Hand-over after the visit to the regional roads and water board

The board is tendering for tiltrotators for its 2 to 4 t excavators: pin-on top, wedge coupler for CW05 tools. Crews dig round live pipes and kerbs, and want to tilt and turn the bucket instead of moving the machine. With the other districts on the framework we should plan for 250 a year.

**Fits onto**
- Carrier: two 40 mm pins at 187 mm centres, 140 mm gap for arm and link
- Tools: CW05 face, 38 mm bar and lugs at 187 mm centres, 170 mm over the sides
- Oil: 210 bar, 20 l/min. Three pairs of lines: rotation, tool lock, and one working pair for everything else
- Current: 12 V, 40 W from the joystick

**Must do**
- Tilt at least 35 degrees each way, with 3.9 kNm
- Turn endlessly, with 3.0 kNm, one turn in 9 s or less
- Pass oil to powered tools at any angle
- Lift 2 t on a hook
- Carry a full 1,000 mm bucket, 300 kg
- Survive the carrier's 28 kNm of breakout, either way, and 30 kN at the teeth, also on a bucket corner

**Limits**
- 150 kg at most
- 440 mm at most from carrier pin to tool bar, because every millimetre costs digging force

**Safety and upkeep**
- A burst hose must neither drop the tool nor let the tilt go. Coupler safety to ISO 13031
- Mud, road salt, pressure washing. Electrical parts IP67
- The rotation gear is to be greased from one point; the depots check this

**Our side**
We are a general machinery maker with cutting, forming, welding, machining, grinding, painting and assembly. Outside we have foundries, forges, moulders, heat treaters, platers and the usual hydraulic and bearing suppliers.

# The design

**What 28 kNm does to a short stack**

The excavator loads this unit far harder than its own drives do. I start with 28 kNm of breakout. On carrier pins 187 mm apart it is 150 kN a pin, or 75 kN in each cheek. Across tilt pivots 341 mm apart it is 82 kN a pivot. At the coupler it is 56 kN on each end of bar and wedge, which stand 250 mm apart. Reversed, it is 75 kN on each front lug.

The order from the top is bracket, tilt, rotation, coupler. I put the tilt axis 162 mm under the higher carrier pin and 233 mm above the tool bar, 395 mm in all.

The bracket is welded from laser-cut S355; at 250 a year no tooling pays for it. The cheeks are 15 mm thick, with 15 mm doublers or bosses at the pins, so 75 kN on 40 × 30 mm is 62 MPa. Two 25 mm ears hang under a 20 mm base plate, each braced by a gusset. Each ear stands in a fork of the housing on a 35 mm pin. On 35 × 25 mm, 82 kN is 94 MPa, and about 110 once groove and chamfers are taken off. That is why the bushes are hardened steel and not bronze. All pin bores are machined in line after welding.

**Tilting from one side**

A rotary actuator would lie on the tilt axis, just where the hoses for the turning tool have to rise. Two cylinders, one each side, would need about 34 mm bore and 20 mm rod each. The near side is already taken by the worm's tube, which reaches 159 mm out, so the second cylinder would have to stand outside it, with its own holders and pin. I use one upright cylinder on the far side, 50 mm bore and 25 mm rod. The price is that it stands some 350 mm above the front carrier pin, beside the arm, so it gets a sheet-steel guard and hood.

Pulling, 1,473 mm² at 21 MPa is 30.9 kN, or about 28.4 after friction. On a lever of 139 mm that is 3.9 kNm with the housing level. With the cylinder fully out the lever shrinks to 97 mm and the pull to 2.8 kNm. The bore must therefore grow to 60 mm, for 2,336 mm² × 21 MPa × 0.92 × 97 mm = 4.4 kNm, though a larger bore makes everything round it heavier. The rod's M16 ends would then see 563 MPa at 350 bar and the four gland screws 20 kN each, so both have to be worked out anew, with the trunnion block and the room between its holders.

A twin counterbalance valve is flanged straight onto the cylinder head, and a steel pipe leads to the rod side. No hose lies between valve and piston. At the valve's 350 bar the holders see 34 kN each. A 14 mm tongue in a milled slot carries that (97 MPa of shear, or 141 with the larger bore), and the screws only hold the foot down.

**Turning without a brake**

A pinion drive at about 5 to 1 would need 600 Nm from its motor, and a brake as well. A worm at 32 to 1 needs neither. At module 6 the wheel's pitch diameter is 192 mm and the worm's 44 mm. The lead angle is 7.8 degrees, so the mesh nearly locks itself and the oil shut in the motor holds the rest, but for a creep through the motor's leakage that is to be measured.

For 3.0 kNm the mesh force is 3,000 / 0.096 = 31 kN. The worm then needs 139 to 185 Nm at a friction of 0.06 to 0.12. A 78 cm³ orbital motor would give 190 Nm and leave 5, or 81 at the wheel, where the main bearing takes at least 31 kN × 75 mm × 0.05 = 116. I therefore use 85 cm³. For short spells it gives 207 Nm at 175 bar, where a cross-port relief holds it, and 163 Nm steadily. One turn takes 2.7 l, or 8.2 s.

Holding is worse. A 30 kN blow on the bucket's corner is 15 kNm. I estimate that bearing friction leaves 11.4 of it, which is 119 kN on the mesh. I therefore thin the hardened worm's thread to 6.6 mm and give the room to the bronze: each tooth has about 590 mm² at its root. Two teeth then bear 101 MPa against a shear yield of 104. Roller thrust bearings with a static rating of 134 kN take the worm's thrust.

For the main bearing I look at a ball ring. With forty 12 mm balls on a 171 mm track the worst ball sees 4M/(zD) = 16 kN, roughly twice what it stands. So the bearing is plain. Sixteen M12 screws pull wheel and coupler flange together, and they trap a ledge of the housing between them. The wheel's bronze underside bears on top and a bronze ring below, with 0.12 mm of play set by a shim.

The housing is ductile iron, sand-cast round one core. It combines drum, worm tube, tilt forks and cylinder lugs, where a weldment would have seams in the path of the digging loads. Its heavy spots, at the rear flange's corners and the motor end's screw rib, need chills, and the first casting should be sectioned there. The wheel's gaps are ball-milled, which saves a special hob, and then run in with the polished worm.

**Holding the tool, and getting oil to it**

The side plates are 450 HB wear steel. Each lug passes right through its plate at 38 mm; 75 kN at 12.5 mm bends it with 175 MPa. The wedge slides on toes of the side plates, and its rods float by 0.5 mm in their guides, so the toes take the load and the rods do not. Its 10 degree taper holds itself while friction on both faces stays above 0.09. Grease can spoil that, so a pilot-operated check valve on the lock cylinder shuts the oil in. Two springs add 330 N.

A swivel with four channels feeds the tool and the lock. Its 50 mm spindle floats under shoulder screws, so it carries no side load. One working pair has to serve tilt and tool, so two solenoid valves of 20 W each divert it. The crew cannot tilt and run a powered tool at the same time. The rotation hoses cross close to the tilt axis, where their length hardly changes.

One nipple on a distributor greases the mesh, the main bearing, the worm's rear bearings and the wheel's teeth. A V-ring behind a dirt lip seals the turning joint, and a relief valve lets spent grease out.

**Building and servicing**

The coupler gets its port block and lock first, then shim, thrust ring and V-ring. The housing is lowered on, then the wheel is screwed down through it. On either side of its thread the worm is no thicker than its root, so it winds in from the rear past the throated wheel. Swivel, cover and motor follow, then bracket, cylinder and hoses. A plug in the cover sits over the wheel screws' circle, so each can be checked as the coupler turns.

**Against the brief**

- Carrier and tool faces: met, 40 mm pins at 187 mm and 140 mm gap; 38 mm bar and lugs at 187 mm, 170 mm over the sides.
- Mass: about 132 kg as drawn, which leaves 18 for the larger cylinder, the tilt stops and the second catch; to be weighed.
- Pin to tool bar: met, 395 mm of the 440 allowed.
- Tilt angle: met, 40 degrees each way against 35.
- Tilt torque: missed over part of the range. 3.9 kNm holds from level to cylinder side up. With the cylinder fully out it is 2.8 pulling and 3.7 pushing.
- Rotation: endless, met. 3.0 kNm isn't shown, and would be for short spells only. The estimated flank pressure is above the steady limit, so the wear has to be worked out. High friction leaves 22 Nm in hand, or 357 at the wheel, of which the main bearing takes at least 116. To be tested, with the friction measured under load. A turn takes 8.2 s before leakage, so the 9 s are to be timed under load.
- Tool oil at any angle: met, two of the swivel's channels feed the couplings all the way round.
- Breakout, and 30 kN at the teeth: to be tested. First the wheel screws' class and preload must be fixed: by 4M/(zD) the worst sees 57 kN, too much for class 8.8.
- Corner blow: missed. The wheel's teeth have the least margin and are to be tested. Without the estimated bearing friction the mesh sees 156 kN, which is 132 MPa on two teeth and too much for the thrust bearings, so either that friction is proven or both must be made stronger. An upward blow on the corner is 15 kNm about the tilt axis, and at 350 bar and with the housing level the cylinder holds 68.7 kN × 139 mm = 9.6 kNm when it is pushed in, and 7.2 when it is pulled out, so there the tilt gives way. A 60 mm bore lifts that only to 13.8 and 11.4, so solid stops between housing and bracket must catch the blow at full tilt, before the piston meets head or gland. Their room beside the motor cover is still to be shown.
- 300 kg bucket: met; its 2.9 kN would need a lever of nearly 1 m to stall the tilt where it is weakest.
- 2 t hook: the hook is rated for it; its weld has still to be sized, and is to be proof-loaded.
- Burst hose: valves and springs are there; to be tested.
- ISO 13031: missed. No sensor reports the lock, so the driver must look for the red wedge. He can miss it, so a second catch must hold the tool on the bar if the wedge does not; its room in the CW05 face has to be worked out.
- Supply: oil met, 210 bar, 20 l/min, three pairs. Current missed: 40 W at 12 V has nothing spare, and at a running engine's 14 V the coils draw 54, so they must be weaker ones.
- IP67: met by coils and connector. Mud, salt and washing on the rest: to be tested.
- One greasing point for the gear: met. The other pivots keep their own nipples and have no dust seals, so they depend on fresh grease; seals or a greasing interval must still be settled.

**One wedge, and a tilt that yields**

The model that follows still has the 50 mm bore and the 20 W coils, and neither tilt stops nor second catch. All four hold up its release, as do the open sums above.

design.py (build123d, millimetres) builds the pieces and their assembly, and ends with product, the parts list, where each made piece names the folder of its shop programs. Its other words: bodies: what moves as one, the first standing still; joins: how the copies of a body hold; joints: a tree, each at 0 in the pose drawn; stops: copies that meet at the end of a range; loops: pins that close a linkage; couples: gears, screws, belts and cables; springs: their two ends; cables: drawn only; order: each copy with the way it comes from, and how far; show: about six seconds of the product at work; stands: false if it is held, hung or bolted down; part_of: the larger machine; yearly: how many are made in a year; spec: the ratings, loads, sizes and flows of such a product; drives: what moves each axis; tools: tool points with their payload. Part 1 of 4:

FILE: design.py
"""Tiltrotator for 2 to 4 t excavators: pin-on top, one tilt cylinder, worm-driven rotator, CW05 wedge coupler.

Upright, x runs along the tilt axis toward the wedge, y toward the cylinder and z up; the two axes cross at the origin.
"""
import functools
import math

from build123d import *


# ---- Pose and ranges
TILT = 11  # the housing against the bracket, cylinder side up
TURN = 7.5  # the coupler against the housing
TILT_RANGE = 40  # each way from level
LOCK_STROKE = 30

# ---- Fits and threads
RUN = 0.05  # off a shaft that turns or slides
SLIP = 0.1  # off a pilot
PRESS = 0.05  # onto a bush
BUSHED = 0.1  # off a shaft in a pressed bush, whose bore closes by 0.04
FLOAT = 0.5  # each way, for pieces that must find their own place
SHIM = 1  # chosen at assembly from 0.5 to 1.5
DOWEL_PRESS = 0.02
LEAD_IN = 0.5
COARSE = {5: 0.8, 6: 1, 8: 1.25, 10: 1.5, 12: 1.75}
CLEAR = {5: 5.5, 6: 6.6, 8: 9, 10: 11, 12: 13.5}
G14, G14_PITCH, G14_DEEP = 13.16, 1.337, 12  # ISO 228 G1/4 oil port
G18, G18_PITCH, G18_DEEP = 9.73, 0.907, 8  # ISO 228 G1/8 oil port
FINE = 1.5  # pitch of the fine metric threads


def polar(radius, *angles):
    return [(radius * math.cos(math.radians(a)), radius * math.sin(math.radians(a))) for a in angles]


def ring_of(radius, count, first=0.0):
    return polar(radius, *(first + 360 * k / count for k in range(count)))


def both_sides(*points):
    return [(x, side * y) for x, y in points for side in (-1, 1)]


# ---- Top bracket; outlines are (x, z, radius), the ear and holders (y, z, radius)
CHEEK_T, CHEEK_IN = 15, 85
CHEEK_OUT = CHEEK_IN + CHEEK_T
ARM_WIDTH = 140  # between the doublers, for the carrier's arm and link
DOUBLER_T = CHEEK_IN - ARM_WIDTH / 2
CARRIER_D = 40
CARRIER_PINS = [(-212, 149), (-25, 162)]
CARRIER_RISE = math.degrees(math.atan2(CARRIER_PINS[1][1] - CARRIER_PINS[0][1], CARRIER_PINS[1][0] - CARRIER_PINS[0][0]))
CARRIER_FLAG_T, CARRIER_FLAG_R, CARRIER_FLAG_TIP, CARRIER_FLAG_ARM = 12, 33, 17, 60
CARRIER_FLAG_TURNS = [CARRIER_RISE, CARRIER_RISE + 180]  # the flags point at each other
CARRIER_BOLTS = [(x + dx, z + dz) for (x, z), (dx, dz) in zip(CARRIER_PINS, polar(CARRIER_FLAG_ARM, *CARRIER_FLAG_TURNS))]
CHEEK_NOSE, CHEEK_PEAK = (207, 120, 0), (28, 142, 77)
CHEEK = [(207, 80, 0), CHEEK_NOSE, CHEEK_PEAK, (-85, 140, 71), (-154, 199, -18), (*CARRIER_PINS[0], 47), (-186, 70, 0), (-158, 70, 0), (-148, 80, 0)]
DOUBLER = [(28, 170, 40), (-92, 160, 38)]
BOSS_D = 76
TAB, TAB_AT, SOCKET_Z, SOCKET_THREAD = (28, 44, 4), (-121, 188), 30, 16  # for the connector of the solenoid cable
PIVOT_D, BUSH_D = 30, 36  # trunnions
TILT_PIN_D, TILT_BUSH_D = 35, 40
EAR_T, EAR_X, EAR_R, EAR_DROP, EAR_TOP = 25, 157.9, 34, 3, 98
EAR = [(0, -EAR_DROP, EAR_R), (84, 44, -28), (CHEEK_IN, 72, 0), (CHEEK_IN, EAR_TOP, 0), (-CHEEK_IN, EAR_TOP, 0), (-CHEEK_IN, 72, 0), (-84, 44, -28)]
BASE_T, BASE_REAR, BASE_FRONT, BASE_NOSE = 20, -EAR_X - EAR_T, 193, 8
BASE_WINDOW_X, BASE_WINDOW = -10, (160, 100, 35)  # length, width, corner
GUSSET_T, GUSSET_L, GUSSET_LOW, GUSSET_TOE, GUSSET_SNIPE = 20, 65, 44, 6, 8
RATING_PLATE, RATING_Z = (92, 51, 1), 69
SHELF_T, SHELF_BEND, SHELF_X, SHELF_L, SHELF_TOP, SHELF_DROP, SHELF_REACH, SHELF_CORNER = 4, 6, 121, 100, 130, 48, 46, 16
SHELF_SCREWS = [(SHELF_X + dx, 97) for dx in (-39, 39)]
COUPLING_PITCH, COUPLING_OUT, COUPLING_THREAD = 26, 29, 14
HOOK_T, HOOK_AT, HOOK_THROAT, HOOK_HEEL, HOOK_BACK, HOOK_TIP = 18, (192, 184), 29, 122, (195, 181, 48), (212, 221, 7)
HOOK_FLUTE_R, HOOK_FLUTE_FROM, HOOK_FLUTE_TO = 38, -55, 25
LATCH_PIN, LATCH_END = (147, 211), (200, 214)
HOLDER_T, HOLDER_R, PAD_OUT, PAD_LOW, PAD_HIGH, HOLDER_FOOT = 25, 29, 132, 86, 146, 28
HOLDER_SCREWS, HOLDER_HOLE = (98, 134), 13  # heights; ISO 273 fine
TONGUE_Z, TONGUE_W, TONGUE_H, TONGUE_PLAY = sum(HOLDER_SCREWS) / 2, 14, 8, 0.02
CYLINDER_X, TRUNNION, ROD_EYE = -119, (170, 184), (130, -71)

# ---- Gear housing
WORM_Y, WORM_Z = -118, -71  # the casting parts at the worm's height
DRUM_R, DRUM_TOP, DRUM_BOTTOM, CAST_STOCK = 123, -28, -113, 3
CAVITY_R, LEDGE_R, LEDGE_TOP = 102.5, 96, -90.12  # 0.12 of axial play
LEDGE_ROOT, LEDGE_FILLET = 102, 5  # the root is 23 thick: 200 MPa at 28 kNm of breakout
HUB_D, PILOT_D, PILOT_DEEP, FACED_R = 150, 208, 5, 127
THRUST_OD, THRUST_T, THRUST_SEAT = 192, 3, 3
THRUST_POCKETS, THRUST_POCKET_W, THRUST_POCKET_END, THRUST_DOWELS = 12, 8, 89, ring_of(86.5, 2, 15)
HUB_FEED_ANGLE, HUB_FEED_Z, HUB_FLUTES, HUB_FLUTE_W, HUB_FLUTE_END, GREASE_DEEP = 38, -100, 6, 6, 90, 1.5  # grease ways of the main bearing
TOP_GROOVE, FOOT_GROOVE = (212, 3.5, 1.9), (THRUST_OD, 7.5, 7)  # for the cover's O-ring and the flange's V-ring: inside, width, depth
V_RING = (6.5, 5.5, 8)  # type L: height of its section, width of its body, fitted width; this may stray by 1.5, and the shim moves it by 0.5
DIRT_LIP_IN, DIRT_LIP_OUT, DIRT_LIP_H = 214, 222, 4  # it hangs over the flange's rim as a labyrinth
CAST_FOOT = DRUM_BOTTOM - DIRT_LIP_H - CAST_STOCK
TUBE_R, TUBE_REAR, TUBE_FRONT, TUBE_SQUARE, TUBE_CORNER = 41, -102, 85, 72, 9
TUBE_FLARE, SCREW_RIB = (24, 64), (22, 32)  # along x: where the tube widens to the motor cover, and where the rib for its outer screw rises
RIB_GAPS = [-62 + 19 * k for k in range(5)]
SKIRT_FLUTES = [48 + 10 * k for k in range(8)]  # angles
TUNNEL_D, REAR_SEAT_D, REAR_SEAT_X, MOTOR_PILOT, RACE_SEAT = 60, 57, -62, (45, 3.2), (52.2, 4)
MOTOR_BAY = (-68, -32, 10)  # inner side, top and corner of the recess for the motor cover
MOTOR_SEAL, CAP_SEAL, SPINDLE_SEAL = (50, 1.6), (37, 1.5), (58.5, 1.5)  # O-ring recesses
LUG_R, LUG_BASE, LUG_IN, LUG_OUT, FORK_IN, FORK_OUT = 36, 45, 131, 202, 155, 184.5
FORK_STEP, FORK_FLOOR, FORK_WELL, FORK_CORNER = -22, -39, 72, 8.5
TILT_FLAG_T, TILT_FLAG_R, TILT_FLAG_TIP, TILT_FLAG_ARM = 8, 26, 13, 52
EYE_LUG_R, EYE_LUGS_W, EYE_SLOT_W, EYE_SLOT_END, EYE_FLAT_END, EYE_PIN_D, EYE_PIN_HEAD = 26, 72, 30, 94, 102, 25, 5
EYE_SCREW_X = CYLINDER_X - (EYE_LUGS_W + EYE_SLOT_W) / 4
COVER_R, COVER_T = 121, 8
COVER_TOP = DRUM_TOP + COVER_T
COVER_SCREWS = ring_of(114, 8, 22.5)
CAP_SCREWS = both_sides((26, 26), (-26, 26))
CAP_SQUARE, CAP_T, CAP_SEAT, CAP_NOTCH, CAP_PILOT, CAP_GREASE_Z, BRASS_T = 70, 36, 27, 10, 32, 9, 5
PORT_ANGLE = 125  # the motor's ports face up and outward
MOTOR_D, MOTOR_L, MOTOR_SEAT, MOTOR_SCREWS, MOTOR_THREAD = 80, 98, 88, ring_of(33, 4, PORT_ANGLE - 45), 14
MOTOR_GEARS, MOTOR_FLAT, MOTOR_FLAT_FROM, MOTOR_PORTS, MOTOR_BOSS = (8, 20), 29, 24, (37, 62), (20, 1)
SHOCK_Z, SHOCK_THREAD, SHOCK_DEEP = 83, 14, 20  # the motor's cross-port relief cartridge
SHROUD_R, SHROUD_L, SHROUD_WALL, SHROUD_LOBE, SHROUD_CAP_T, SHROUD_CAP_EAR = 43, 102, 2.5, 10, 12, 9
SHROUD_ANGLES, SHROUD_CIRCLE, SHROUD_BOSS, SHROUD_END_R = (36, -32, 205), 45, 74, SHROUD_R - 0.5
SHROUD_SCREWS = polar(SHROUD_CIRCLE, *SHROUD_ANGLES)
SCALLOP_ANGLE, SCALLOP_FROM, SCALLOP_TO = 110, 20, 94
INSPECTION_AT, INSPECTION_THREAD = (-62, 0), 20
GREASER_AT, GREASER = (-22, -84), (38, 28, 58)
GREASER_HOLES, GREASER_TOP_PORT = [(-7, -8), (7, -8)], (0, 5)
GREASER_SCREWS = [(GREASER_AT[0] + x, GREASER_AT[1] + y) for x, y in GREASER_HOLES]
GREASE_PORTS, RELIEF_AT = [(14, -96), (-90, -30)], (4.5, -130, -35)  # over the wheel's teeth
FENDER_T, FENDER_BEND, FENDER_X, FENDER_L, FENDER_Y, FENDER_H, FENDER_FOOT, FENDER_LIP = 3, 4.5, -38, 112, 62, 76, 30, 26
FENDER_SCREWS = [(FENDER_X + dx, 78) for dx in (-18, 18)]

# ---- Worm gear, 32 to 1
# The thread is thin so that the bronze teeth are thick: each has 590 mm2 at its root, and two or three are in mesh.
# Driving, 3.0 kNm is 31 kN on them. Holding, 30 kN on the corner of a 1,000 mm bucket is 11.4 kNm past the main bearing's friction, or 119 kN:
# 101 MPa of shear on two teeth and 67 on three, against a shear yield of 104 and a shear strength of 180.
MODULE, TEETH, PRESSURE_ANGLE, BACKLASH = 6, 32, 20, 0.4
WHEEL_PITCH_D, WORM_LEAD = MODULE * TEETH, math.pi * MODULE
WORM_PITCH_D = -2 * WORM_Y - WHEEL_PITCH_D
WORM_D, WORM_ROOT, WORM_THREAD, TIP_ROOM = WORM_PITCH_D + 2 * MODULE, 34, 6.6, 1  # the thread's thickness at its pitch line
THROAT_R = WORM_ROOT / 2 + TIP_ROOM
WHEEL_D, FACE_LOW, FACE_HIGH, WHEEL_BEVEL = 202, -19, 21, 2.5
WORM_HALF, WORM_SHOULDER, WORM_REAR, WORM_FRONT, WORM_FLOAT, COLLAR_T = 32, 39, -83, 81, 0.06, 6
JOURNAL_D, NEEDLE_D, NEEDLE_L, NEEDLE_X = 30, 37, 20, 61.5  # drawn cup HK3020
RACE_D, RACE_T, RACE_STACK = 52, 4.25, 16  # roller thrust bearing 81206
COLLAR_BORE = JOURNAL_D + RUN
WORM_STOP = WORM_SHOULDER + COLLAR_T + RACE_STACK + WORM_FLOAT / 2  # the seats of the two thrust bearings
WORM_GROOVE = WORM_LEAD - WORM_THREAD - (WORM_PITCH_D - WORM_ROOT) * math.tan(math.radians(PRESSURE_ANGLE))  # at the root
SPLINE, SPLINE_DEEP = (6, 16, 20, 4), 24  # ISO 14 spline: count, minor, major, width
WHEEL_BORE, WHEEL_SCREWS = 96, ring_of(61, 16, 11.25)
CLAMP_RING_D, CLAMP_RING_T, CLAMP_RING_SEAT = 146, 4, 7
CLAMP_RING_Z = WORM_Z + FACE_HIGH - CLAMP_RING_SEAT

# ---- Swivel, four channels
SPINDLE_D, SPINDLE_END, SPINDLE_HEAD, SPINDLE_BOSS, SPINDLE_TOP = 50, -110, 92, 63, 20
SHOULDER_D, SHOULDER_L = 8, 12  # ISO 7379; the spindle's head floats under these screws
SPINDLE_HEAD_T = SHOULDER_L - 0.2
SWIVEL_GLAND, SWIVEL_RING, SWIVEL_POCKET = (57.5, 3.2), (56, 5), (40, 16)  # seal and oil grooves: diameter, width; pocket to the oil way: diameter, offset
SWIVEL_SEALS = [-48 - 14 * k for k in range(5)]
SWIVEL_LEVELS = [(a + b) / 2 for a, b in zip(SWIVEL_SEALS, SWIVEL_SEALS[1:])]
CHANNEL_ANGLES = [-45, 45, 135, 225]  # tool A, tool B, lock shut, lock open
SPINDLE_PORTS, SPINDLE_WAYS = polar(20, *CHANNEL_ANGLES), polar(18, *CHANNEL_ANGLES)
SPINDLE_TURN, SPINDLE_CIRCLE, SPINDLE_ANGLES = 90, 39, (15, 90, 180, 270)  # one screw is out of step, so that the spindle fits one way only
SPINDLE_SCREWS, SPINDLE_TAPS = (polar(SPINDLE_CIRCLE, *(a + turn for a in SPINDLE_ANGLES)) for turn in (0, SPINDLE_TURN))
SLEEVE_TOP, SLEEVE_PORTS, SLEEVE_SCREWS = -41, polar(37, *CHANNEL_ANGLES), ring_of(38, 4)
SLEEVE_DOWEL, DOWEL, DOWEL_SUNK = polar(41, 22.5)[0], (6, 12), 7  # the sleeve seats one way only, so tool and lock oil cannot be crossed
FACE_SEAL = (11, 1.5)  # recess for a 7 x 2 O-ring

# ---- Coupler: Verachtert CW05 tool face, bar and lugs of 38 at 187 centres, 170 over the sides
FLANGE_R, FLANGE_TOP, FLANGE_T, FLANGE_STEP, FLANGE_SEAT = 106, DRUM_BOTTOM - 1, 24, 12, 3
FLANGE_UNDER = FLANGE_TOP - FLANGE_T
OIL_FACE_REAR, OIL_FACE_FRONT, OIL_FACE_W, OIL_FACE_CORNER, OIL_FACE_DEEP = -62, 37, 88, 9, 1  # under the flange, milled through the roof's window after welding
OIL_FACE_Z = FLANGE_UNDER + OIL_FACE_DEEP
BAR_D, BAR_L, BAR_AT, STUB_AT, STUB_L = 38, 224, (-117, -233), (70, -233), 25
STUB_BEVEL = 8  # for the inner weld
SIDE_T, SIDE_IN, SIDE_ROUND, ROOF_T, ROOF_BEND, RISER_T, WALL_T = 20, 65, 4, 10, 30, 10, 8
BOX_REAR, BOX_FRONT = -118, 112
LOCK_AT, LOCK_SLOPE, REAR_SLOPE, ROOF_OVER, TOE_UNDER = (122, -241), 22, 45, 39, -18.1
HEEL, SOLE_FROM, SOLE_TO, TOE_L, TOE_ROOT, TOE_TIP = (100, -242, 40), 200, 278, 48, 7, 8  # the sole is measured along the floor from the bar
ROOF_WINDOW = (74, 96, 90)  # length in front of the ridge, width, length behind it
TOOL_PORTS_Y, TOOL_PORTS_Z = SLEEVE_PORTS[1][1], -151
PORT_BLOCK_REAR, PORT_BLOCK_W, PORT_BLOCK_T, PORT_BLOCK_SCREWS, PORT_BLOCK_SEAT, PORT_BLOCK_THREAD = 14, 78, 27, both_sides((25, 11)), 18, 14
PORT_PAD_FRONT, PORT_PAD_H = OIL_FACE_FRONT - 2, OIL_FACE_DEEP + 1  # the block bears on this pad alone
WEDGE_L, WEDGE_T, WEDGE_LOW, WEDGE_HIGH, WEDGE_END, WEDGE_ANGLE, WEDGE_SWEEP = 232, 33, -18, 17, 35, 10, 4  # at 10 degrees the wedge locks itself
WEDGE_NOTCH, WEDGE_PIN, WEDGE_PIN_X, WEDGE_SOCKET = (18, 2.5), (6, 30), 11, 19.5  # ISO 8752 pin
GUIDE_Y, GUIDE_D, GUIDE_SEAT, GUIDE_HEAD, GUIDE_THREAD, GUIDE_FLATS = 51, 20, 4, 6, 22, 24
LOCK_FRONT, LOCK_SHOULDER, LOCK_REAR, LOCK_LOW, LOCK_NARROW = -2, -40, -100, -22, 34
ROOF_UNDER = ROOF_OVER - ROOF_T
LOCK_HIGH = ROOF_UNDER - SHIM
LOCK_BORE, LOCK_ROD, LOCK_BORE_END, LOCK_PISTON_L, LOCK_GLAND_THREAD, LOCK_GLAND_COLLAR = 28, 16, -88, 17, 33, 37
LOCK_GLAND_D, LOCK_GLAND_TAP, LOCK_POCKET, LOCK_RING_Z = 30, 17, (25, 5), -26
LOCK_SCREWS, LOCK_WAY, LOCK_NIPPLE, LOCK_GREASE_X = both_sides((-34, 26), (-72, 26)), 20, 23, -13
LOCK_SEAL, LOCK_SEAL_Z, LOCK_WIPER, LOCK_SPANNER = (16, 22, 4), -12, (16, 22, 3), ring_of(14.5, 2)
LOCK_GUIDE_RING, LOCK_PISTON_SEAL = (25, 4.5, 4.2), (20.5, 10.8, 3.2)  # grooves: root, place from the rear, width
CHECK_VALVE, CHECK_SCREWS, CHECK_PORTS_Y = (28, 66, 46), both_sides((-9, 24), (21, 24)), 12
SPRING_WIRE, SPRING_D, SPRING_COILS, SPRING_FREE, SPRING_FITTED = 3, 27, 13, 126, 90

# ---- Tilt cylinder, 50 / 25; heights from the trunnions
BARREL_D, BORE_D, ROD_D, ROD_THREAD, ROD_STUD = 60, 50, 25, 16, 22
BLOCK_X, BLOCK_Y, BLOCK_LOW, BLOCK_HIGH = 73, 72, -22, 28
GLAND_COLLAR, GLAND_NOSE, GLAND_TOP, GLAND_PLATE_T = 4, 40, 49, 10
GLAND_SCREWS = both_sides((28, 28), (-28, 28))
HEAD_Z, HEAD_T, HEAD_REAR, HEAD_FRONT, HEAD_SEAT = 263, 20, -36, 81, 3
PISTON_TOP, PISTON_L, PISTON_SPANNER = 422, 30, ring_of(13, 2)  # from the rod eye
EYE_R, EYE_T, EYE_NECK, EYE_NECK_W, EYE_BEARING = 28, 25, 50, 32, (25, 42, 16, 29)  # GEM 25 ES
PIPE_D, PIPE_WALL, PIPE_X, PIPE_Z, PIPE_BEND, PIPE_SEAT = 8, 1.5, 56, 54, 16, 3
VALVE_REAR, VALVE_FRONT, VALVE_LOW, VALVE_Y, VALVE_Z = 62, 126, 33, 18.5, 208
CAVITY = [(19.05, 11), (17.5, 19), (15.9, 33), (14.3, 44)]  # size 08 three-way cartridge, 3/4-16 UNF: diameter, depth
CAVITY_SEAT, CAVITY_SEAT_ANGLE, SEAL_LEAD = (20.6, 2.5), 15, 20  # SAE J1926 size 8 O-ring seat; the slope on which a seal enters a bore
CAVITY_TOOL, CAVITY_INLET, INLET_WAY = 15, 30, 6  # depths of its cross holes, and the inlet's bore: whole lands of 5.8 and 8.8 are left for the seals
CARTRIDGE_SEALS, CARTRIDGE_CORD, CARTRIDGE_NECK = [(12.5, 24), (11, 39)], 1.8, 12  # O-rings: inside, depth
VALVE_INLET_X, VALVE_TOOL_X = VALVE_FRONT - CAVITY_INLET, VALVE_FRONT - CAVITY_TOOL
VALVE_TILT_X, VALVE_TOOL_Z, EXPANDER = 72, 164, (10, 13)
HOLDING_VALVE, HOLDING_REAR, HOLDING_SCREWS, HOLDING_THREAD, PISTON_PORT_X = (66, 64, 32), 15, both_sides((37, 21)), 15, 21
GUARD_T, GUARD_REAR, GUARD_LOW, HOOD_FRONT, HOOD_TOP, HOOD_BEND = 3, 18, 33, 187, 331, 4.5
HOOD_KINK, HOOD_BROW, HOOD_CHIN = 122, 311, 172
HOOD_SCREWS, GUARD_SCREWS = [(116, 231), (116, 180), (25, 275)], [(116, 62)]
GUARD_LUG, GUARD_LUG_AT = (20.5, 20, 12), (28, 40)  # rear end, height, thickness; welded on the trunnion block
VALVE_SCREWS = [(side * (BLOCK_Y - GUARD_LUG[2]) / 2, GUARD_LUG_AT[1]) for side in (-1, 1)]  # (y, z)

# ---- Bought fittings
CAP_HEAD = {5: (8.5, 4), 6: (10, 5), 8: (13, 6), 10: (16, 8), 12: (18, 10)}  # ISO 4762 head and key
HEX_HEAD, WASHER = {10: (16, 6.4), 12: (18, 7.5)}, {10: (10.5, 20, 2), 12: (13, 24, 2.5)}  # ISO 4017, ISO 7089
ELBOW, GREASE_ELBOW = (G14, 10, 19, 20, 38, 14), (6, 5.5, 9, 11, 17, 8)  # stud, its length, hexagon, height, reach, body
BANJO, SMALL_BANJO = (G14, 9, 19, 14, 44, 16), (G18, 7, 14, 11, 32, 11)  # stud, its length, hexagon, eye, reach, ferrule
SEALING_RING, COUPLING_RING = (20.2, 23.9, 1.5), (14.2, 17.9, 1.5)  # DIN 7603 A
COUPLING_TAIL, HOSE_END_AT, HOSE_END_L, UNION_HEX, UNION_THREAD, UNION_TOP = 26, 15, 23, 12, 10, 39
TAG, TAG_TURN = (20, 60, 0.8), 25
COIL_D, COIL_END, COIL_LEAD = 32, 37, 34
GREASE_OUTLETS, GREASE_OUTLET_L = (16, 31, 46), 22
HOSE_D, LOCK_HOSE_D, SMALL_HOSE_D, HOSE_R, TUBE_D, LEAD_D, BEND_D, BEND_R = 13, 10, 8, 40, 6, 6, 7, 21
BEND_TURNS = [85, 84, 92, -82, -83, 20]  # where the bend under each shelf coupling points
HOOD_HOSE_X = VALVE_INLET_X + ELBOW[4] + HOSE_R


# ---- Sketch and feature helpers
def belt(wheels):
    """The outline that runs anticlockwise round circles (x, y, radius); 0 is a corner, a negative radius a hollow."""
    runs = []
    for (x0, y0, r0), (x1, y1, r1) in zip(wheels, wheels[1:] + wheels[:1]):
        angle = math.atan2(y1 - y0, x1 - x0) - math.asin((r1 - r0) / math.hypot(x1 - x0, y1 - y0))
        out = Vector(math.sin(angle), -math.cos(angle))
        runs.append((Vector(x0, y0) + out * r0, Vector(x1, y1) + out * r1))
    edges = []
    for (a, b), (c, _) in zip(runs, runs[1:] + runs[:1]):
        edges.append(Edge.make_line(a, b))
        if (c - b).length > 1e-6:
            edges.append(Edge.make_tangent_arc(b, b - a, c))
    return Face(Wire(edges))


def outline(corners):
    """An anticlockwise polygon of corners (x, y, radius of the corner)."""
    wheels = []
    for before, (x, y, r), after in zip(corners[-1:] + corners[:-1], corners, corners[1:] + corners[:1]):
        a, b = (Vector(*before[:2]) - Vector(x, y)).normalized(), (Vector(*after[:2]) - Vector(x, y)).normalized()
        centre = Vector(x, y) + (a + b).normalized() * (r / math.sin(math.radians(a.get_angle(b)) / 2))
        wheels.append((centre.X, centre.Y, math.copysign(r, b.cross(a).Z)))
    return belt(wheels)


def turned(corners):
    """A solid about z through corners (diameter, z) or (diameter, z, chamfer)."""
    points, spots = [], [Vector(c[0] / 2, c[1]) for c in corners]
    for before, here, after, corner in zip(spots[-1:] + spots[:-1], spots, spots[1:] + spots[:1], corners):
        points += [here + (p - here).normalized() * corner[2] for p in (before, after)] if corner[2:] else [here]
    with BuildPart() as piece:
        with BuildSketch(Plane.XZ):
            Polygon(*[(p.X, p.Y) for p in points], align=None)
        revolve(axis=Axis.Z)
    return piece.part


def groove(d, root, z, width):
    """The four corners of a groove about z, for a profile that rises."""
    return [(d, z - width / 2), (root, z - width / 2), (root, z + width / 2), (d, z + width / 2)]


def facing(point, way, across=None):
    return Location(Plane(origin=point, x_dir=across, z_dir=way))


def level(points, z):
    return [(x, y, z) for x, y in points]


def bore(d, depth, lead_in=0.0):
    """Cuts a hole down from each current location."""
    mouth = [(d, -lead_in), (d + 2 * lead_in, 0)] if lead_in else [(d, 0)]
    add(turned([(0, -depth), (d, -depth), *mouth, (0, 0)]), mode=Mode.SUBTRACT)


def tap(d, depth, pitch=None):
    """Cuts a blind thread, drilled two pitches deeper, down from each current location."""
    pitch = pitch or COARSE[d]
    core, floor = tap_drill(d, pitch), depth + 2 * pitch
    add(turned([(0, -floor), (core, -floor), (core, -depth), (d, -depth), (d, 0), (0, 0)]), mode=Mode.SUBTRACT)


def funnel(wide, narrow, depth):
    """The corners of a seal's lead-in from one bore to the next, at a depth under the mouth."""
    return [(wide, -depth), (narrow, -depth - (wide - narrow) / 2 / math.tan(math.radians(SEAL_LEAD)))]


def tap_drill(d, pitch):
    return round(d - pitch + 0.01, 1)


def creases(shape):
    """The edges at which the faces of a shape meet at an angle."""
    sides = {}
    for face in shape.faces():
        for edge in face.edges():
            sides.setdefault(edge, []).append(face)
    return [e for e, f in sides.items() if len(f) == 2 and f[0].normal_at(e @ 0.5).get_angle(f[1].normal_at(e @ 0.5)) > 15]


def on_slope(along, above):
    """(x, z) of a point given along and above the axis of the lock."""
    (ux, uz), (nx, nz) = polar(1, -LOCK_SLOPE, 90 - LOCK_SLOPE)
    return LOCK_AT[0] + along * ux + above * nx, LOCK_AT[1] + along * uz + above * nz


def on_leg(along, above):
    """(x, z) of a point given up the coupler's rear leg from the bar, and above it."""
    (ux, uz), (nx, nz) = polar(1, REAR_SLOPE, 90 + REAR_SLOPE)
    return BAR_AT[0] + along * ux + above * nx, BAR_AT[1] + along * uz + above * nz


def knee(over_lock, over_leg):
    """Where a line along the lock meets a line along the rear leg."""
    a, b, leg = Vector(on_slope(0, over_lock)), Vector(on_leg(0, over_leg)), Vector(polar(1, REAR_SLOPE)[0])
    slope = Vector(polar(1, -LOCK_SLOPE)[0])
    point = a + slope * ((b - a).cross(leg).Z / slope.cross(leg).Z)
    return point.X, point.Y


def on_sole(along):
    """(x, z) of a point of the floor, given forward from where the bar touches it."""
    (ux, uz), (nx, nz) = polar(1, -PITCH, 90 - PITCH)
    return BAR_AT[0] + along * ux - BAR_D / 2 * nx, BAR_AT[1] + along * uz - BAR_D / 2 * nz


HEEL_RUN, HEEL_DROP = HEEL[0] - BAR_AT[0], BAR_AT[1] - HEEL[1]
PITCH = math.degrees(math.asin((HEEL[2] - BAR_D / 2) / math.hypot(HEEL_RUN, HEEL_DROP)) + math.atan2(HEEL_DROP, HEEL_RUN))
LEG_OVER, LEG_UNDER = 2, -15
RIDGE = knee(ROOF_OVER, LEG_OVER)
RIDGE_BEND = LOCK_SLOPE + REAR_SLOPE
ROOF_FRONT = math.dist(RIDGE, on_slope(0, ROOF_OVER))  # from the ridge
ROOF_REAR = math.dist(RIDGE, on_leg(BAR_D / 2, LEG_OVER))
WALL_X = BOX_FRONT - 2 - WALL_T
FRONT_WALL_H = FLANGE_UNDER - RIDGE[1] + (WALL_X - RIDGE[0]) * math.tan(math.radians(LOCK_SLOPE))
REAR_WALL_H = FLANGE_UNDER - BAR_AT[1] - BAR_D / 2


# ---- Top bracket
def make_cheek():
    with BuildPart() as cheek:
        with BuildSketch():
            add(belt(CHEEK))
        extrude(amount=CHEEK_T)
        for points, d in ((CARRIER_PINS, CARRIER_D), (CARRIER_BOLTS, 10), (SHELF_SCREWS, 8)):
            with Locations(*level(points, CHEEK_T)):
                bore(d, CHEEK_T)
    return cheek.part


def make_doubler():
    with BuildPart() as doubler:
        with BuildSketch():
            add(belt(DOUBLER))
        extrude(amount=DOUBLER_T)
        with Locations((*CARRIER_PINS[1], DOUBLER_T)):
            bore(CARRIER_D, DOUBLER_T)
    return doubler.part


def make_pin_boss():
    with BuildPart() as boss:
        with BuildSketch():
            Circle(BOSS_D / 2)
        extrude(amount=DOUBLER_T)
        with Locations((0, 0, DOUBLER_T)):
            bore(CARRIER_D, DOUBLER_T, 1)
    return boss.part


def make_ear():
    with BuildPart() as ear:
        with BuildSketch():
            add(belt(EAR))
        extrude(amount=EAR_T)
        with Locations((0, 0, EAR_T)):
            bore(TILT_BUSH_D, EAR_T, LEAD_IN)
    return ear.part


def make_base_plate():
    """It lies on both ears and ties them to the cheeks; its rounded nose stands out over the rating plate."""
    with BuildPart() as plate:
        with BuildSketch():
            with Locations((BASE_REAR, 0)):
                Rectangle(BASE_FRONT - BASE_REAR, 2 * CHEEK_IN, align=(Align.MIN, Align.CENTER))
            with Locations((BASE_WINDOW_X, 0)):
                RectangleRounded(*BASE_WINDOW, mode=Mode.SUBTRACT)
        extrude(amount=BASE_T)
        fillet(plate.edges().filter_by(Axis.Y).group_by(Axis.X)[-1].sort_by(Axis.Z)[-1], BASE_NOSE)
    return plate.part


def make_gusset():
    """It braces an ear against the base plate, and is cut back from their weld"""
    far, toe, snipe = EAR_X - GUSSET_L, GUSSET_TOE, GUSSET_SNIPE
    with BuildPart() as gusset:
        with BuildSketch():
            Polygon((EAR_X, GUSSET_LOW), (EAR_X, EAR_TOP - snipe), (EAR_X - snipe, EAR_TOP), (far, EAR_TOP), (far, EAR_TOP - toe), (EAR_X - toe, GUSSET_LOW), align=None)
        extrude(amount=GUSSET_T)
    return gusset.part


def make_holder_pad():
    with BuildPart() as pad:
        Box(PAD_HIGH - PAD_LOW, HOLDER_T, PAD_OUT - CHEEK_OUT, align=(Align.MIN, Align.CENTER, Align.MAX))
        with Locations(*[(z - PAD_LOW, 0, 0) for z in HOLDER_SCREWS]):
            tap(12, 22)
        with BuildSketch(Plane.XZ):  # the slot for the holder's tongue
            wall = [(TONGUE_W / 2, -TONGUE_H - LEAD_IN), (TONGUE_W / 2, -LEAD_IN), (TONGUE_W / 2 + LEAD_IN, 0)]
            with Locations((TONGUE_Z - PAD_LOW, 0)):
                Polygon(*wall, *[(-x, z) for x, z in wall[::-1]], align=None)
        extrude(amount=HOLDER_T, both=True, mode=Mode.SUBTRACT)
    return pad.part


def make_trunnion_holder():
    """The tongue under its foot takes the cylinder's force, both ways; the screws only hold it down."""
    foot = PAD_OUT + HOLDER_FOOT
    with BuildPart() as holder:
        with BuildSketch():
            add(belt([(PAD_OUT, PAD_LOW, 0), (foot, PAD_LOW, 0), (foot, PAD_HIGH, 0), (*TRUNNION, HOLDER_R), (PAD_OUT, PAD_HIGH, 0)]))
            with Locations((PAD_OUT, TONGUE_Z)):
                Rectangle(2 * TONGUE_H, TONGUE_W - TONGUE_PLAY)
        extrude(amount=HOLDER_T)
        chamfer(holder.edges().filter_by(Axis.Z).group_by(Axis.X)[0], LEAD_IN)
        with Locations((*TRUNNION, HOLDER_T)):
            bore(BUSH_D, HOLDER_T, LEAD_IN)
        with Locations(*[facing((PAD_OUT, z, HOLDER_T / 2), (-1, 0, 0)) for z in HOLDER_SCREWS]):
            bore(HOLDER_HOLE, HOLDER_FOOT)
    return holder.part


def make_coupling_shelf():
    """An angle; its upright leg lies on y = 0, the shelf's top on z = 0."""
    half, outer = SHELF_L / 2, SHELF_BEND + SHELF_T
    with BuildPart() as shelf:
        with BuildSketch(Plane.YZ):
            add(outline([(0, -SHELF_DROP, 0), (SHELF_T, -SHELF_DROP, 0), (SHELF_T, -SHELF_T, SHELF_BEND), (SHELF_REACH, -SHELF_T, 0), (SHELF_REACH, 0, 0), (0, 0, outer)]))
        extrude(amount=half, both=True)
        fillet(shelf.edges().filter_by(Axis.Z).group_by(Axis.Y)[-1], SHELF_CORNER)
        with Locations(*[(k * COUPLING_PITCH, COUPLING_OUT, 0) for k in (-1, 0, 1)]):
            bore(COUPLING_THREAD + 0.5, SHELF_T)
        with Locations(*[facing((x - SHELF_X, SHELF_T, z - SHELF_TOP), (0, 1, 0)) for x, z in SHELF_SCREWS]):
            bore(CLEAR[8], SHELF_T)
    return shelf.part


def make_socket_tab():
    width, height, t = TAB
    with BuildPart() as tab:
        with BuildSketch():
            add(outline([(0, 0, 0), (width, 0, 8), (width, height, 8), (0, height, 8)]))
            with Locations((width / 2, SOCKET_Z)):
                Circle(SOCKET_THREAD / 2 + 0.1, mode=Mode.SUBTRACT)
        extrude(amount=t)
    return tab.part


def make_rating_plate():
    with BuildPart() as plate:
        with BuildSketch():
            RectangleRounded(*RATING_PLATE[:2], 2)
        extrude(amount=RATING_PLATE[2])
    return plate.part


def greased_pin(d, length, head, outlet):
    """A pivot pin that points down from its flag, with a sunk nipple and a grease way to the bearing."""
    with BuildPart() as pin:
        add(turned([(0, -length), (d, -length, 2), (d, head, 1), (15, head, LEAD_IN), (15, head - 10), (0, head - 10)]))
        with Locations((0, 0, head - 10)):
            bore(8, 8)
            bore(7, head - 10 + outlet + 4)
        with Locations(facing((d / 2, 0, -outlet), (1, 0, 0))):
            bore(4, d / 2)
    return pin.part


CARRIER_PIN = (CARRIER_D - SLIP, 2 * CHEEK_OUT + 3, CARRIER_FLAG_T + 3, 62)
TILT_PIN = (TILT_PIN_D - BUSHED, LUG_OUT - LUG_IN - 4, TILT_FLAG_T + 2, LUG_OUT - EAR_X - EAR_T / 2)


def make_carrier_pin():
    return greased_pin(*CARRIER_PIN)


def make_tilt_pin():
    return greased_pin(*TILT_PIN)


def pin_flag(d, radius, tip, arm, thickness):
    with BuildPart() as flag:
        with BuildSketch():
            add(belt([(0, 0, radius), (arm, 0, tip)]))
            Circle(d / 2 + 0.1, mode=Mode.SUBTRACT)
            with Locations((arm, 0)):
                Circle(CLEAR[10] / 2, mode=Mode.SUBTRACT)
        extrude(amount=thickness)
    return flag.part


def make_carrier_flag():
    return pin_flag(CARRIER_D, CARRIER_FLAG_R, CARRIER_FLAG_TIP, CARRIER_FLAG_ARM, CARRIER_FLAG_T)


def make_tilt_flag():
    return pin_flag(TILT_PIN_D, TILT_FLAG_R, TILT_FLAG_TIP, TILT_FLAG_ARM, TILT_FLAG_T)


def plain_bush(inner, outer, grease):
    """Pressed in, with a grease groove of that width."""
    d = outer + PRESS
    return turned([(inner, 0, LEAD_IN), (d, 0, 0.8), (d, EAR_T, 0.8), (inner, EAR_T, LEAD_IN), *groove(inner, inner + 1.6, EAR_T / 2, grease)[::-1]])


def make_pivot_bush():
    return plain_bush(PIVOT_D, BUSH_D, 4)


def make_tilt_bush():
    """Hardened steel, as in the carrier's own joints: it bears 110 MPa at 28 kNm of breakout."""
    return plain_bush(TILT_PIN_D, TILT_BUSH_D, 2.5)


def make_tilt_washer():
    """Made in steps of 0.1 and chosen to suit the welded bracket; each of the two takes the thrust one way."""
    t = EAR_X - FORK_IN - 0.1
    return turned([(TILT_PIN_D + 0.3, 0), (56, 0), (56, t, LEAD_IN), (TILT_PIN_D + 0.3, t, LEAD_IN)])


# ---- Gear housing
def about_worm(points, x, way):
    return [facing((x, WORM_Y + y, WORM_Z + z), (way, 0, 0)) for y, z in points]


def drum_blank(grow=0.0):
    r = DRUM_R + grow
    with BuildPart() as drum:
        with BuildSketch(Plane.XZ.rotated((0, 0, 45))):
            add(belt([(0, -140, 0), (r - 1.5, -140, 0), (r - 40, WORM_Z, 40), (r - 2.9, 60, 0), (0, 60, 0)]))
        revolve(axis=Axis.Z)
    return drum.part


def tilt_arm_blank():
    with BuildPart() as arm:
        with BuildSketch(Plane.YZ.offset(80)):
            add(belt([(0, 0, LUG_R), (30 - LUG_BASE, WORM_Z, 30), (2 - LUG_BASE, -140, 0), (LUG_BASE - 2, -140, 0), (LUG_BASE - 30, WORM_Z, 30)]))
        extrude(amount=140)
        with BuildSketch(Plane.XZ):
            add(belt([(80, -118, 0), (LUG_OUT - 8, WORM_Z, 12), (LUG_OUT + 1.5, 50, 0), (80, 50, 0)]))
        extrude(amount=60, both=True, mode=Mode.INTERSECT)
        fillet([e for e in creases(arm.part) if e.center().X > 81], 8)
    return arm.part


def eye_arm_blank():
    half = EYE_LUGS_W / 2 + 2.5
    with BuildPart() as arm:
        with BuildSketch(Plane.YZ.offset(CYLINDER_X - 50)):
            add(belt([(*ROD_EYE, EYE_LUG_R), (20, WORM_Z + 36, 0), (20, WORM_Z - 26, 0)]))
        extrude(amount=100)
        with BuildSketch(Plane.XZ):
            side = [(CYLINDER_X + half - 1.3, -130, 0), (CYLINDER_X + half - 40, WORM_Z, 40), (CYLINDER_X + half - 1.3, -12, 0)]
            add(belt(side + [(2 * CYLINDER_X - x, z, r) for x, z, r in side[::-1]]))
        extrude(amount=200, both=True, mode=Mode.INTERSECT)
        fillet([e for e in creases(arm.part) if e.center().Y > 21], 6)
    return arm.part


def tube_blank():
    with BuildPart() as tube:
        with BuildSketch(Plane.XZ.offset(-WORM_Y).shift_origin((0, WORM_Y, WORM_Z))):
            add(outline([(-130, 0, 0), (130, 0, 0), (130, SHROUD_END_R, 0), (TUBE_FLARE[1], SHROUD_END_R, 300), (TUBE_FLARE[0], TUBE_R, 300), (-76, TUBE_R, 10), (-88, TUBE_R - 8, 10), (-130, TUBE_R - 8, 0)]))
        revolve(axis=Axis((0, WORM_Y, WORM_Z), (1, 0, 0)))
    return tube.part


def cap_flange_section(x, half):
    corners = [(half - 0.8, -half, TUBE_CORNER), (half, 0, 0), (half - 0.8, half, TUBE_CORNER)]
    return Plane.YZ.offset(x) * Pos(WORM_Y, WORM_Z) * outline(corners + [(-y, -z, r) for y, z, r in corners])


def tube_end_trim(x, way, inner):
    """What lies beyond a drafted end of the worm tube, outside the drum."""
    with BuildPart() as trim:
        with BuildSketch(Plane.XZ.offset(-inner)):
            Polygon((x - way, WORM_Z - 50), (x, WORM_Z), (x - way, WORM_Z + 50), (x + 60 * way, WORM_Z + 50), (x + 60 * way, WORM_Z - 50), align=None)
        extrude(amount=120, dir=(0, -1, 0))
        add(drum_blank(1), mode=Mode.SUBTRACT)
    return trim.part


@functools.cache
def housing_blank():
    """The outside of the housing as cast, with its machining stock."""
    top, skin = DRUM_TOP + CAST_STOCK, drum_blank(0.3)
    with BuildPart() as blank:
        add(drum_blank())
        for limb, blend in ((tube_blank(), 8), (tilt_arm_blank(), 7), (Rot(0, 0, 180) * tilt_arm_blank(), 7)):
            add(limb)
            fillet(blank.edges(Select.NEW), blend)
        add(eye_arm_blank())
        with BuildSketch(Plane.XZ):  # the valley between the lugs
            add(outline([(3 - LUG_IN, top, 6), (LUG_IN - 3, top, 6), (LUG_IN + 4, 70, 0), (-LUG_IN - 4, 70, 0)]))
        extrude(amount=200, both=True, mode=Mode.SUBTRACT)
        split(bisect_by=Plane.XY.offset(CAST_FOOT))
        half = TUBE_SQUARE / 2
        add(Solid.make_loft([cap_flange_section(x, h).outer_wire() for x, h in ((TUBE_REAR - 10, half), (TUBE_REAR + 16, half), (TUBE_REAR + 40, half - 9))], ruled=True))
        y, z = SHROUD_SCREWS[2]  # the rib that takes the cover's outer screw
        rib = [Plane.YZ.offset(x) * Pos(WORM_Y + dy, WORM_Z) * belt([(y, z, SHROUD_LOBE), (y + 20, z - 6, 4), (y + 20, 12, 4), (y - 0.4, 0, SHROUD_LOBE)]) for x, dy in zip((*SCREW_RIB, TUBE_FRONT + 10), (17, 0, 0))]
        add(Solid.make_loft([f.outer_wire() for f in rib], ruled=True))
        add([tube_end_trim(TUBE_REAR - CAST_STOCK, -1, -70), tube_end_trim(TUBE_FRONT + CAST_STOCK, 1, -69)], mode=Mode.SUBTRACT)
        for x in RIB_GAPS:  # the hollows between the ribs fade out toward the top and the bottom
            arc = Plane(origin=(x, WORM_Y + 6, WORM_Z), x_dir=(0, *polar(1, 101)[0]), z_dir=(1, 0, 0))
            add(arc * Solid.make_torus(TUBE_R + 8, 7, major_angle=158) - skin, mode=Mode.SUBTRACT)
        for (x, y), (nx, ny) in zip(polar(DRUM_R + 8.5, *SKIRT_FLUTES), polar(0.12, *SKIRT_FLUTES)):
            add(Solid.make_cylinder(8, 60, Plane(origin=(x, y, WORM_Z), z_dir=(-nx, -ny, -1))), mode=Mode.SUBTRACT)
    return blank.part

@functools.cache
def housing_room(prints=1.0):
    """The cored room for the wheel and the worm, running out past the casting by prints."""
    top, low, ledge = DRUM_TOP + CAST_STOCK + prints, CAST_FOOT - prints, LEDGE_TOP + 2.5
    hub, tunnel = HUB_D / 2 - CAST_STOCK, Location(Plane.YZ.shift_origin((0, WORM_Y, WORM_Z)))
    with BuildPart() as room:
        with BuildSketch(Plane.XZ):
            add(outline([(0, low, 0), (hub, low, 0), (hub, ledge, 0), (CAVITY_R, ledge, LEDGE_FILLET), (CAVITY_R, top, 0), (0, top, 0)]))
        revolve(axis=Axis.Z)
        rear, front, stop = TUBE_REAR - CAST_STOCK - prints, TUBE_FRONT + CAST_STOCK + prints, WORM_STOP - RACE_SEAT[1]
        add(tunnel * turned([(0, rear), (REAR_SEAT_D - 5, rear), (REAR_SEAT_D - 5, REAR_SEAT_X - 3), (TUNNEL_D, REAR_SEAT_X), (TUNNEL_D, stop, 2), (NEEDLE_D - 6, stop), (NEEDLE_D - 6, front), (0, front)]))
        with BuildSketch(Plane.XZ.offset(70)):  # the window to the mesh has blunt edges
            with Locations((0, WORM_Z + 1.5)):
                RectangleRounded(118, 30, 8)
        extrude(amount=42)
    return room.part


def face_groove(inside, width, depth, z):
    """Cuts a seal's groove down into the face at z."""
    add(turned([(inside, z - depth), (inside + 2 * width, z - depth), (inside + 2 * width, z), (inside, z)]), mode=Mode.SUBTRACT)


HUB_FEED = Rot(0, 0, HUB_FEED_ANGLE) * facing((DRUM_R - 0.4, 0, HUB_FEED_Z), (1, 0, 0), (0, 0, 1))


def make_gear_housing():
    y_eye, z_eye = ROD_EYE
    with BuildPart() as housing:
        add(housing_blank())
        add(housing_room(), mode=Mode.SUBTRACT)
        # seats of the top cover and of the wheel
        with Locations((0, 0, DRUM_TOP + 10)):
            bore(2 * FACED_R, 10)
        with Locations((0, 0, DRUM_TOP)):
            bore(PILOT_D, PILOT_DEEP, LEAD_IN)
        with BuildSketch(Plane.XZ):
            add(outline([(0, LEDGE_TOP, 0), (LEDGE_ROOT, LEDGE_TOP, LEDGE_FILLET), (LEDGE_ROOT, DRUM_TOP, 0), (0, DRUM_TOP, 0)]))
        revolve(axis=Axis.Z, mode=Mode.SUBTRACT)
        with Locations(*level(COVER_SCREWS, DRUM_TOP)):
            tap(6, 10)
        split(bisect_by=Plane.XY.offset(DRUM_BOTTOM))
        add(Pos(0, 0, DRUM_BOTTOM) * turned([(DIRT_LIP_IN, -DIRT_LIP_H, LEAD_IN), (DIRT_LIP_OUT, -DIRT_LIP_H), (DIRT_LIP_OUT, 0), (DIRT_LIP_IN, 0)]))
        with Locations(facing((0, 0, DRUM_BOTTOM), (0, 0, -1))):
            bore(THRUST_OD, THRUST_SEAT)
            bore(HUB_D, 30)
        face_groove(*TOP_GROOVE, DRUM_TOP)
        # grease goes straight into the main bearing, and what is too much leaves by the relief valve
        with Locations(HUB_FEED):
            tap(6, 7)
            bore(5, DRUM_R - HUB_D / 2 + 1)
        with Locations(Pos(RELIEF_AT) * Pos(0, 0, 8)):
            bore(14, 8)
            bore(G18, 22)
        # forks for the bracket's ears
        for way in (1, -1):
            split(bisect_by=Plane(origin=(way * LUG_OUT, 0, 0), z_dir=(-way, 0, 0)))
            middle = way * (FORK_IN + FORK_OUT) / 2
            with BuildSketch(Plane.XY.offset(FORK_STEP)):
                with Locations((middle, 0)):
                    Rectangle(FORK_OUT - FORK_IN, 120)
            extrude(amount=70, mode=Mode.SUBTRACT)
            with BuildSketch(Plane.XY.offset(FORK_FLOOR)):
                with Locations((middle, 0)):
                    RectangleRounded(FORK_OUT - FORK_IN, FORK_WELL, FORK_CORNER)
            extrude(amount=20, mode=Mode.SUBTRACT)
            with Locations(facing((way * LUG_OUT, 0, 0), (way, 0, 0))):
                bore(TILT_PIN_D, LUG_OUT - LUG_IN + 3, LEAD_IN)
            with Locations(facing((way * LUG_OUT, 0, -TILT_FLAG_ARM), (way, 0, 0))):
                tap(10, 15)
        # lugs for the rod eye
        with BuildSketch(Plane.XY.offset(DRUM_BOTTOM)):
            with Locations((CYLINDER_X, EYE_SLOT_END + 50)):
                RectangleRounded(EYE_SLOT_W, 100, 10.5)
            with Locations(*[(CYLINDER_X + side * (EYE_LUGS_W / 2 + 10), EYE_FLAT_END + 50) for side in (-1, 1)]):
                SlotOverall(100, 20, rotation=90)
        extrude(amount=80, mode=Mode.SUBTRACT)
        with Locations(facing((CYLINDER_X - EYE_LUGS_W / 2, y_eye, z_eye), (-1, 0, 0))):
            bore(EYE_PIN_D, EYE_LUGS_W, LEAD_IN)
        with Locations(facing((EYE_SCREW_X, y_eye, z_eye - EYE_LUG_R - 2), (0, 0, -1))):
            bore(12, 3.5)
            bore(8, EYE_LUG_R)
        # rear end of the worm tube
        with Locations(*about_worm([(0, 0)], TUBE_REAR - 10, -1)):
            bore(100, 10)
        with Locations(*about_worm([(0, 0)], TUBE_REAR, -1)):
            bore(REAR_SEAT_D, REAR_SEAT_X - TUBE_REAR, 1)
        with Locations(*about_worm(CAP_SCREWS, TUBE_REAR, -1)):
            tap(10, 15)
        # motor end of the worm tube
        with BuildSketch(Plane.YZ.offset(TUBE_FRONT)):
            add(motor_bay())
        extrude(amount=40, mode=Mode.SUBTRACT)
        with Locations(*about_worm([(0, 0)], TUBE_FRONT, 1)):
            bore(*MOTOR_SEAL)
            bore(*MOTOR_PILOT)
        with Locations(*about_worm([(0, 0)], TUBE_FRONT - MOTOR_PILOT[1], 1)):
            bore(NEEDLE_D, TUBE_FRONT - WORM_STOP, LEAD_IN)
        with Locations(*about_worm([(0, 0)], WORM_STOP, 1)):
            bore(RACE_SEAT[0], RACE_SEAT[1] + 2)
        with Locations(*about_worm(MOTOR_SCREWS + SHROUD_SCREWS, TUBE_FRONT, 1)):
            tap(8, MOTOR_THREAD)
    return housing.part


def motor_bay():
    """(y, z) outline of the face for the motor and its cover."""
    inner, top, r = MOTOR_BAY
    return outline([(-185, -130, r), (inner, -130, r), (inner, top, r), (-92, top, r), (-100, -18, r), (-185, -18, r)])


def make_top_cover():
    pilot, hole = PILOT_D - SLIP, SPINDLE_D + 4 * FLOAT
    with BuildPart() as cover:
        add(turned([(hole, -3, LEAD_IN), (pilot, -3, LEAD_IN), (pilot, 0), (2 * COVER_R, 0), (2 * COVER_R, COVER_T, 2), (hole, COVER_T)]))
        with Locations((0, 0, COVER_T)):
            bore(*SPINDLE_SEAL)
        for points, d in ((COVER_SCREWS, CLEAR[6]), (SPINDLE_TAPS + FENDER_SCREWS + GREASE_PORTS, 6), (GREASER_SCREWS, 5), ([INSPECTION_AT], INSPECTION_THREAD)):
            with Locations(*level(points, COVER_T)):
                bore(d, COVER_T + 3)
    return cover.part


def make_hose_fender():
    """A Z of sheet that keeps the swivel's hoses off the piston rod; its foot lies on z = 0."""
    t, r = FENDER_T, FENDER_BEND
    with BuildPart() as fender:
        with BuildSketch(Plane.YZ):
            add(outline([(FENDER_FOOT, 0, 0), (FENDER_FOOT, t, 0), (t, t, r), (t, FENDER_H, r + t), (-FENDER_LIP, FENDER_H, 0), (-FENDER_LIP, FENDER_H - t, 0), (0, FENDER_H - t, r), (0, 0, r + t)]))
        extrude(amount=FENDER_L / 2, both=True)
        with Locations(*[(x - FENDER_X, y - FENDER_Y, t) for x, y in FENDER_SCREWS]):
            bore(CLEAR[6], t)
    return fender.part


def shroud_section(radius, lobe):
    """A circle with a lobe at each of the motor cover's screws."""
    neck = 15
    with BuildSketch() as section:
        Circle(radius)
        for angle in SHROUD_ANGLES:
            with Locations(Rot(0, 0, angle) * Pos(SHROUD_CIRCLE - neck / 2, 0)):
                SlotCenterToCenter(neck, 2 * lobe)
        fillet([v for v in section.vertices() if abs(math.hypot(v.X, v.Y) - radius) < 0.01 and abs(v.Y) > 0.01], 3)
    return section.face()


def shroud_outside():
    return shroud_section(SHROUD_R, SHROUD_LOBE)


def shroud_inside():
    return shroud_section(SHROUD_R - SHROUD_WALL, 4.8)


def scallop():
    """The opening for the motor's banjos; its flanks run toward the axis."""
    side = Plane(origin=(0, 0, (SCALLOP_FROM + SCALLOP_TO) / 2), x_dir=(0, 0, 1), z_dir=(*polar(1, SCALLOP_ANGLE)[0], 0))
    with BuildPart() as opening:
        for out, width in ((14, 40), (49, 120)):
            with BuildSketch(side.offset(out)):
                RectangleRounded(SCALLOP_TO - SCALLOP_FROM + (out - 30) / 6, width, 12)
        loft(ruled=True)
    return opening.part


def make_motor_cover():
    """A thin steel casting that lies close round the motor."""
    with BuildPart() as cover:
        with BuildSketch():
            add(shroud_outside())
            add(shroud_inside(), mode=Mode.SUBTRACT)
        extrude(amount=SHROUD_L)
        add(scallop(), mode=Mode.SUBTRACT)
    return cover.part


def make_motor_cover_cap():
    with BuildPart() as cap:
        with BuildSketch():
            add(shroud_section(SHROUD_END_R, SHROUD_LOBE - 0.5))
        extrude(amount=SHROUD_CAP_EAR)
        add(turned([(0, SHROUD_CAP_EAR), (SHROUD_BOSS, SHROUD_CAP_EAR), (SHROUD_BOSS, SHROUD_CAP_T, 1.5), (0, SHROUD_CAP_T)]))
        with Locations(*level(SHROUD_SCREWS, SHROUD_CAP_EAR)):
            bore(CLEAR[8], SHROUD_CAP_EAR)
    return cap.part


def cap_notches():
    """The corners of the worm cap that are cut down for the screws' heads."""
    return [Pos(x + math.copysign(CAP_NOTCH, x), y + math.copysign(CAP_NOTCH, y)) * outline([(a * 2 * CAP_NOTCH, b * 2 * CAP_NOTCH, CAP_NOTCH) for a, b in ((-1, -1), (1, -1), (1, 1), (-1, 1))])
            for x, y in CAP_SCREWS]


def make_worm_cap():
    with BuildPart() as cap:
        with BuildSketch():
            RectangleRounded(CAP_SQUARE, CAP_SQUARE, TUBE_CORNER)
        extrude(amount=CAP_T)
        chamfer(cap.faces().sort_by(Axis.Z)[-1].edges(), 1.5)
        with BuildSketch(Plane.XY.offset(CAP_SEAT)):
            add(cap_notches())
        extrude(amount=CAP_T, mode=Mode.SUBTRACT)
        add(turned([(0, -3), (CAP_PILOT - SLIP, -3, LEAD_IN), (CAP_PILOT - SLIP, 0), (0, 0)]))
        with Locations(*level(CAP_SCREWS, CAP_SEAT)):
            bore(CLEAR[10], CAP_SEAT)
        with Locations(facing((0, CAP_SQUARE / 2, CAP_GREASE_Z), (0, 1, 0))):  # grease way to the rear bearings
            bore(6, 8)
            bore(5, CAP_SQUARE / 2 + 3)
        with Locations(facing((0, 0, -3), (0, 0, -1))):
            bore(5, 3 + CAP_GREASE_Z)
    return cap.part


def make_rear_bush():
    """Flanged; it holds the worm's rear needle and thrust bearings. The spigot points up."""
    seat, d = SHIM - TUBE_REAR - WORM_STOP, REAR_SEAT_D - RUN
    with BuildPart() as bush:
        with BuildSketch():
            RectangleRounded(CAP_SQUARE, CAP_SQUARE, TUBE_CORNER)
        extrude(amount=-BRASS_T)
        add(turned([(0, 0), (d, 0), *groove(d, REAR_SEAT_D - 4, 8, 3.3), (d, seat + RACE_SEAT[1], 0.8), (0, seat + RACE_SEAT[1])]))
        with Locations((0, 0, seat + RACE_SEAT[1])):
            bore(*RACE_SEAT, LEAD_IN)
        with Locations((0, 0, seat)):
            bore(NEEDLE_D, NEEDLE_L + 1.5, LEAD_IN)
            bore(CAP_PILOT, seat + BRASS_T)
        with Locations(*level(CAP_SCREWS, 0)):
            bore(CLEAR[10], BRASS_T)
        with Locations(facing((0, 0, -BRASS_T), (0, 0, -1))):
            bore(*CAP_SEAL)
    return bush.part


def make_thrust_collar():
    """Between the worm's shoulder and a thrust bearing."""
    return turned([(COLLAR_BORE, 0, LEAD_IN), (RACE_D - 1, 0, 3), (RACE_D - 1, COLLAR_T), (COLLAR_BORE, COLLAR_T)])


def spline_outline(play=0.0):
    count, minor, major, width = SPLINE
    half = width / 2 - play
    key = [(math.sqrt((d / 2 - play) ** 2 - half**2), side * half) for d, side in ((minor, -1), (major, -1), (major, 1), (minor, 1))]
    return [(x * c - y * s, x * s + y * c) for c, s in ring_of(1, count) for x, y in key]


def worm_blank():
    """Behind the thread nothing is thicker than its root, so that the worm winds in past the wheel."""
    journal, shank, drilled = JOURNAL_D, WORM_ROOT - 0.2, WORM_FRONT - SPLINE_DEEP - 6
    half = [(WORM_D, WORM_HALF, 2.5), (shank, WORM_HALF), (shank, WORM_SHOULDER), (journal, WORM_SHOULDER)]
    socket = [(SPLINE[1], WORM_FRONT), (SPLINE[1], drilled + 6), (SPLINE[2] + 1, drilled + 6), (SPLINE[2] + 1, drilled + 1), (SPLINE[1], drilled + 1), (SPLINE[1], drilled), (0, drilled)]
    return turned([(0, WORM_REAR), (journal, WORM_REAR, 1), *[(c[0], -c[1], *c[2:]) for c in half[::-1]], *half, (journal, WORM_FRONT, 1), *socket])


def make_worm():
    """One start, right hand. The flanks are polished after hardening, in place of thread grinding"""
    rise, start = (WORM_D - WORM_ROOT) / 2 + 1, -2.5 * WORM_LEAD
    flank = WORM_GROOVE / 2 + rise * math.tan(math.radians(PRESSURE_ANGLE))
    with BuildPart() as turn:
        with BuildLine() as path:
            Helix(WORM_LEAD, WORM_LEAD, WORM_ROOT / 2, center=(0, 0, start))
        with BuildSketch(Plane.XZ):
            Polygon(*[(WORM_ROOT / 2 + r, start + z) for r, z in ((0, -WORM_GROOVE / 2), (rise, -flank), (rise, flank), (0, WORM_GROOVE / 2))], align=None)
        sweep(path=path.wire(), is_frenet=True)
    with BuildPart() as worm:
        add(Rot(0, 0, 100) * worm_blank())
        for k in range(5):
            add(Pos(0, 0, k * WORM_LEAD) * Rot(0, 0, 180) * turn.part, mode=Mode.SUBTRACT)
        with BuildSketch(Plane.XY.offset(WORM_FRONT)):
            Polygon(*spline_outline(), align=None)
        extrude(amount=-SPLINE_DEEP, mode=Mode.SUBTRACT)
    return worm.part


def worm_tip(z):
    """How near the worm comes to the wheel's axis, at the height z."""
    return -WORM_Y - math.sqrt(WORM_D**2 / 4 - z**2)


def flank_point(radius, z, side):
    """The point of a wheel's flank at that radius and height: as far round as the passing thread reaches. The gap lies on +x."""
    slope, rise, span = math.tan(math.radians(PRESSURE_ANGLE)), WORM_LEAD / math.tau, math.acos(worm_tip(z) / radius)

    def reach(angle):
        y = -WORM_Y - radius * math.cos(angle)
        thread = side * ((WORM_THREAD + BACKLASH) / 2 - (math.hypot(y, z) - WORM_PITCH_D / 2) * slope) + rise * math.atan2(z, y)
        return angle + (thread - radius * math.sin(angle)) / (WHEEL_PITCH_D / 2)

    furthest = side * max(side * reach(span * k / 100) for k in range(-100, 101))
    return Vector(*polar(radius, math.degrees(furthest))[0], z)
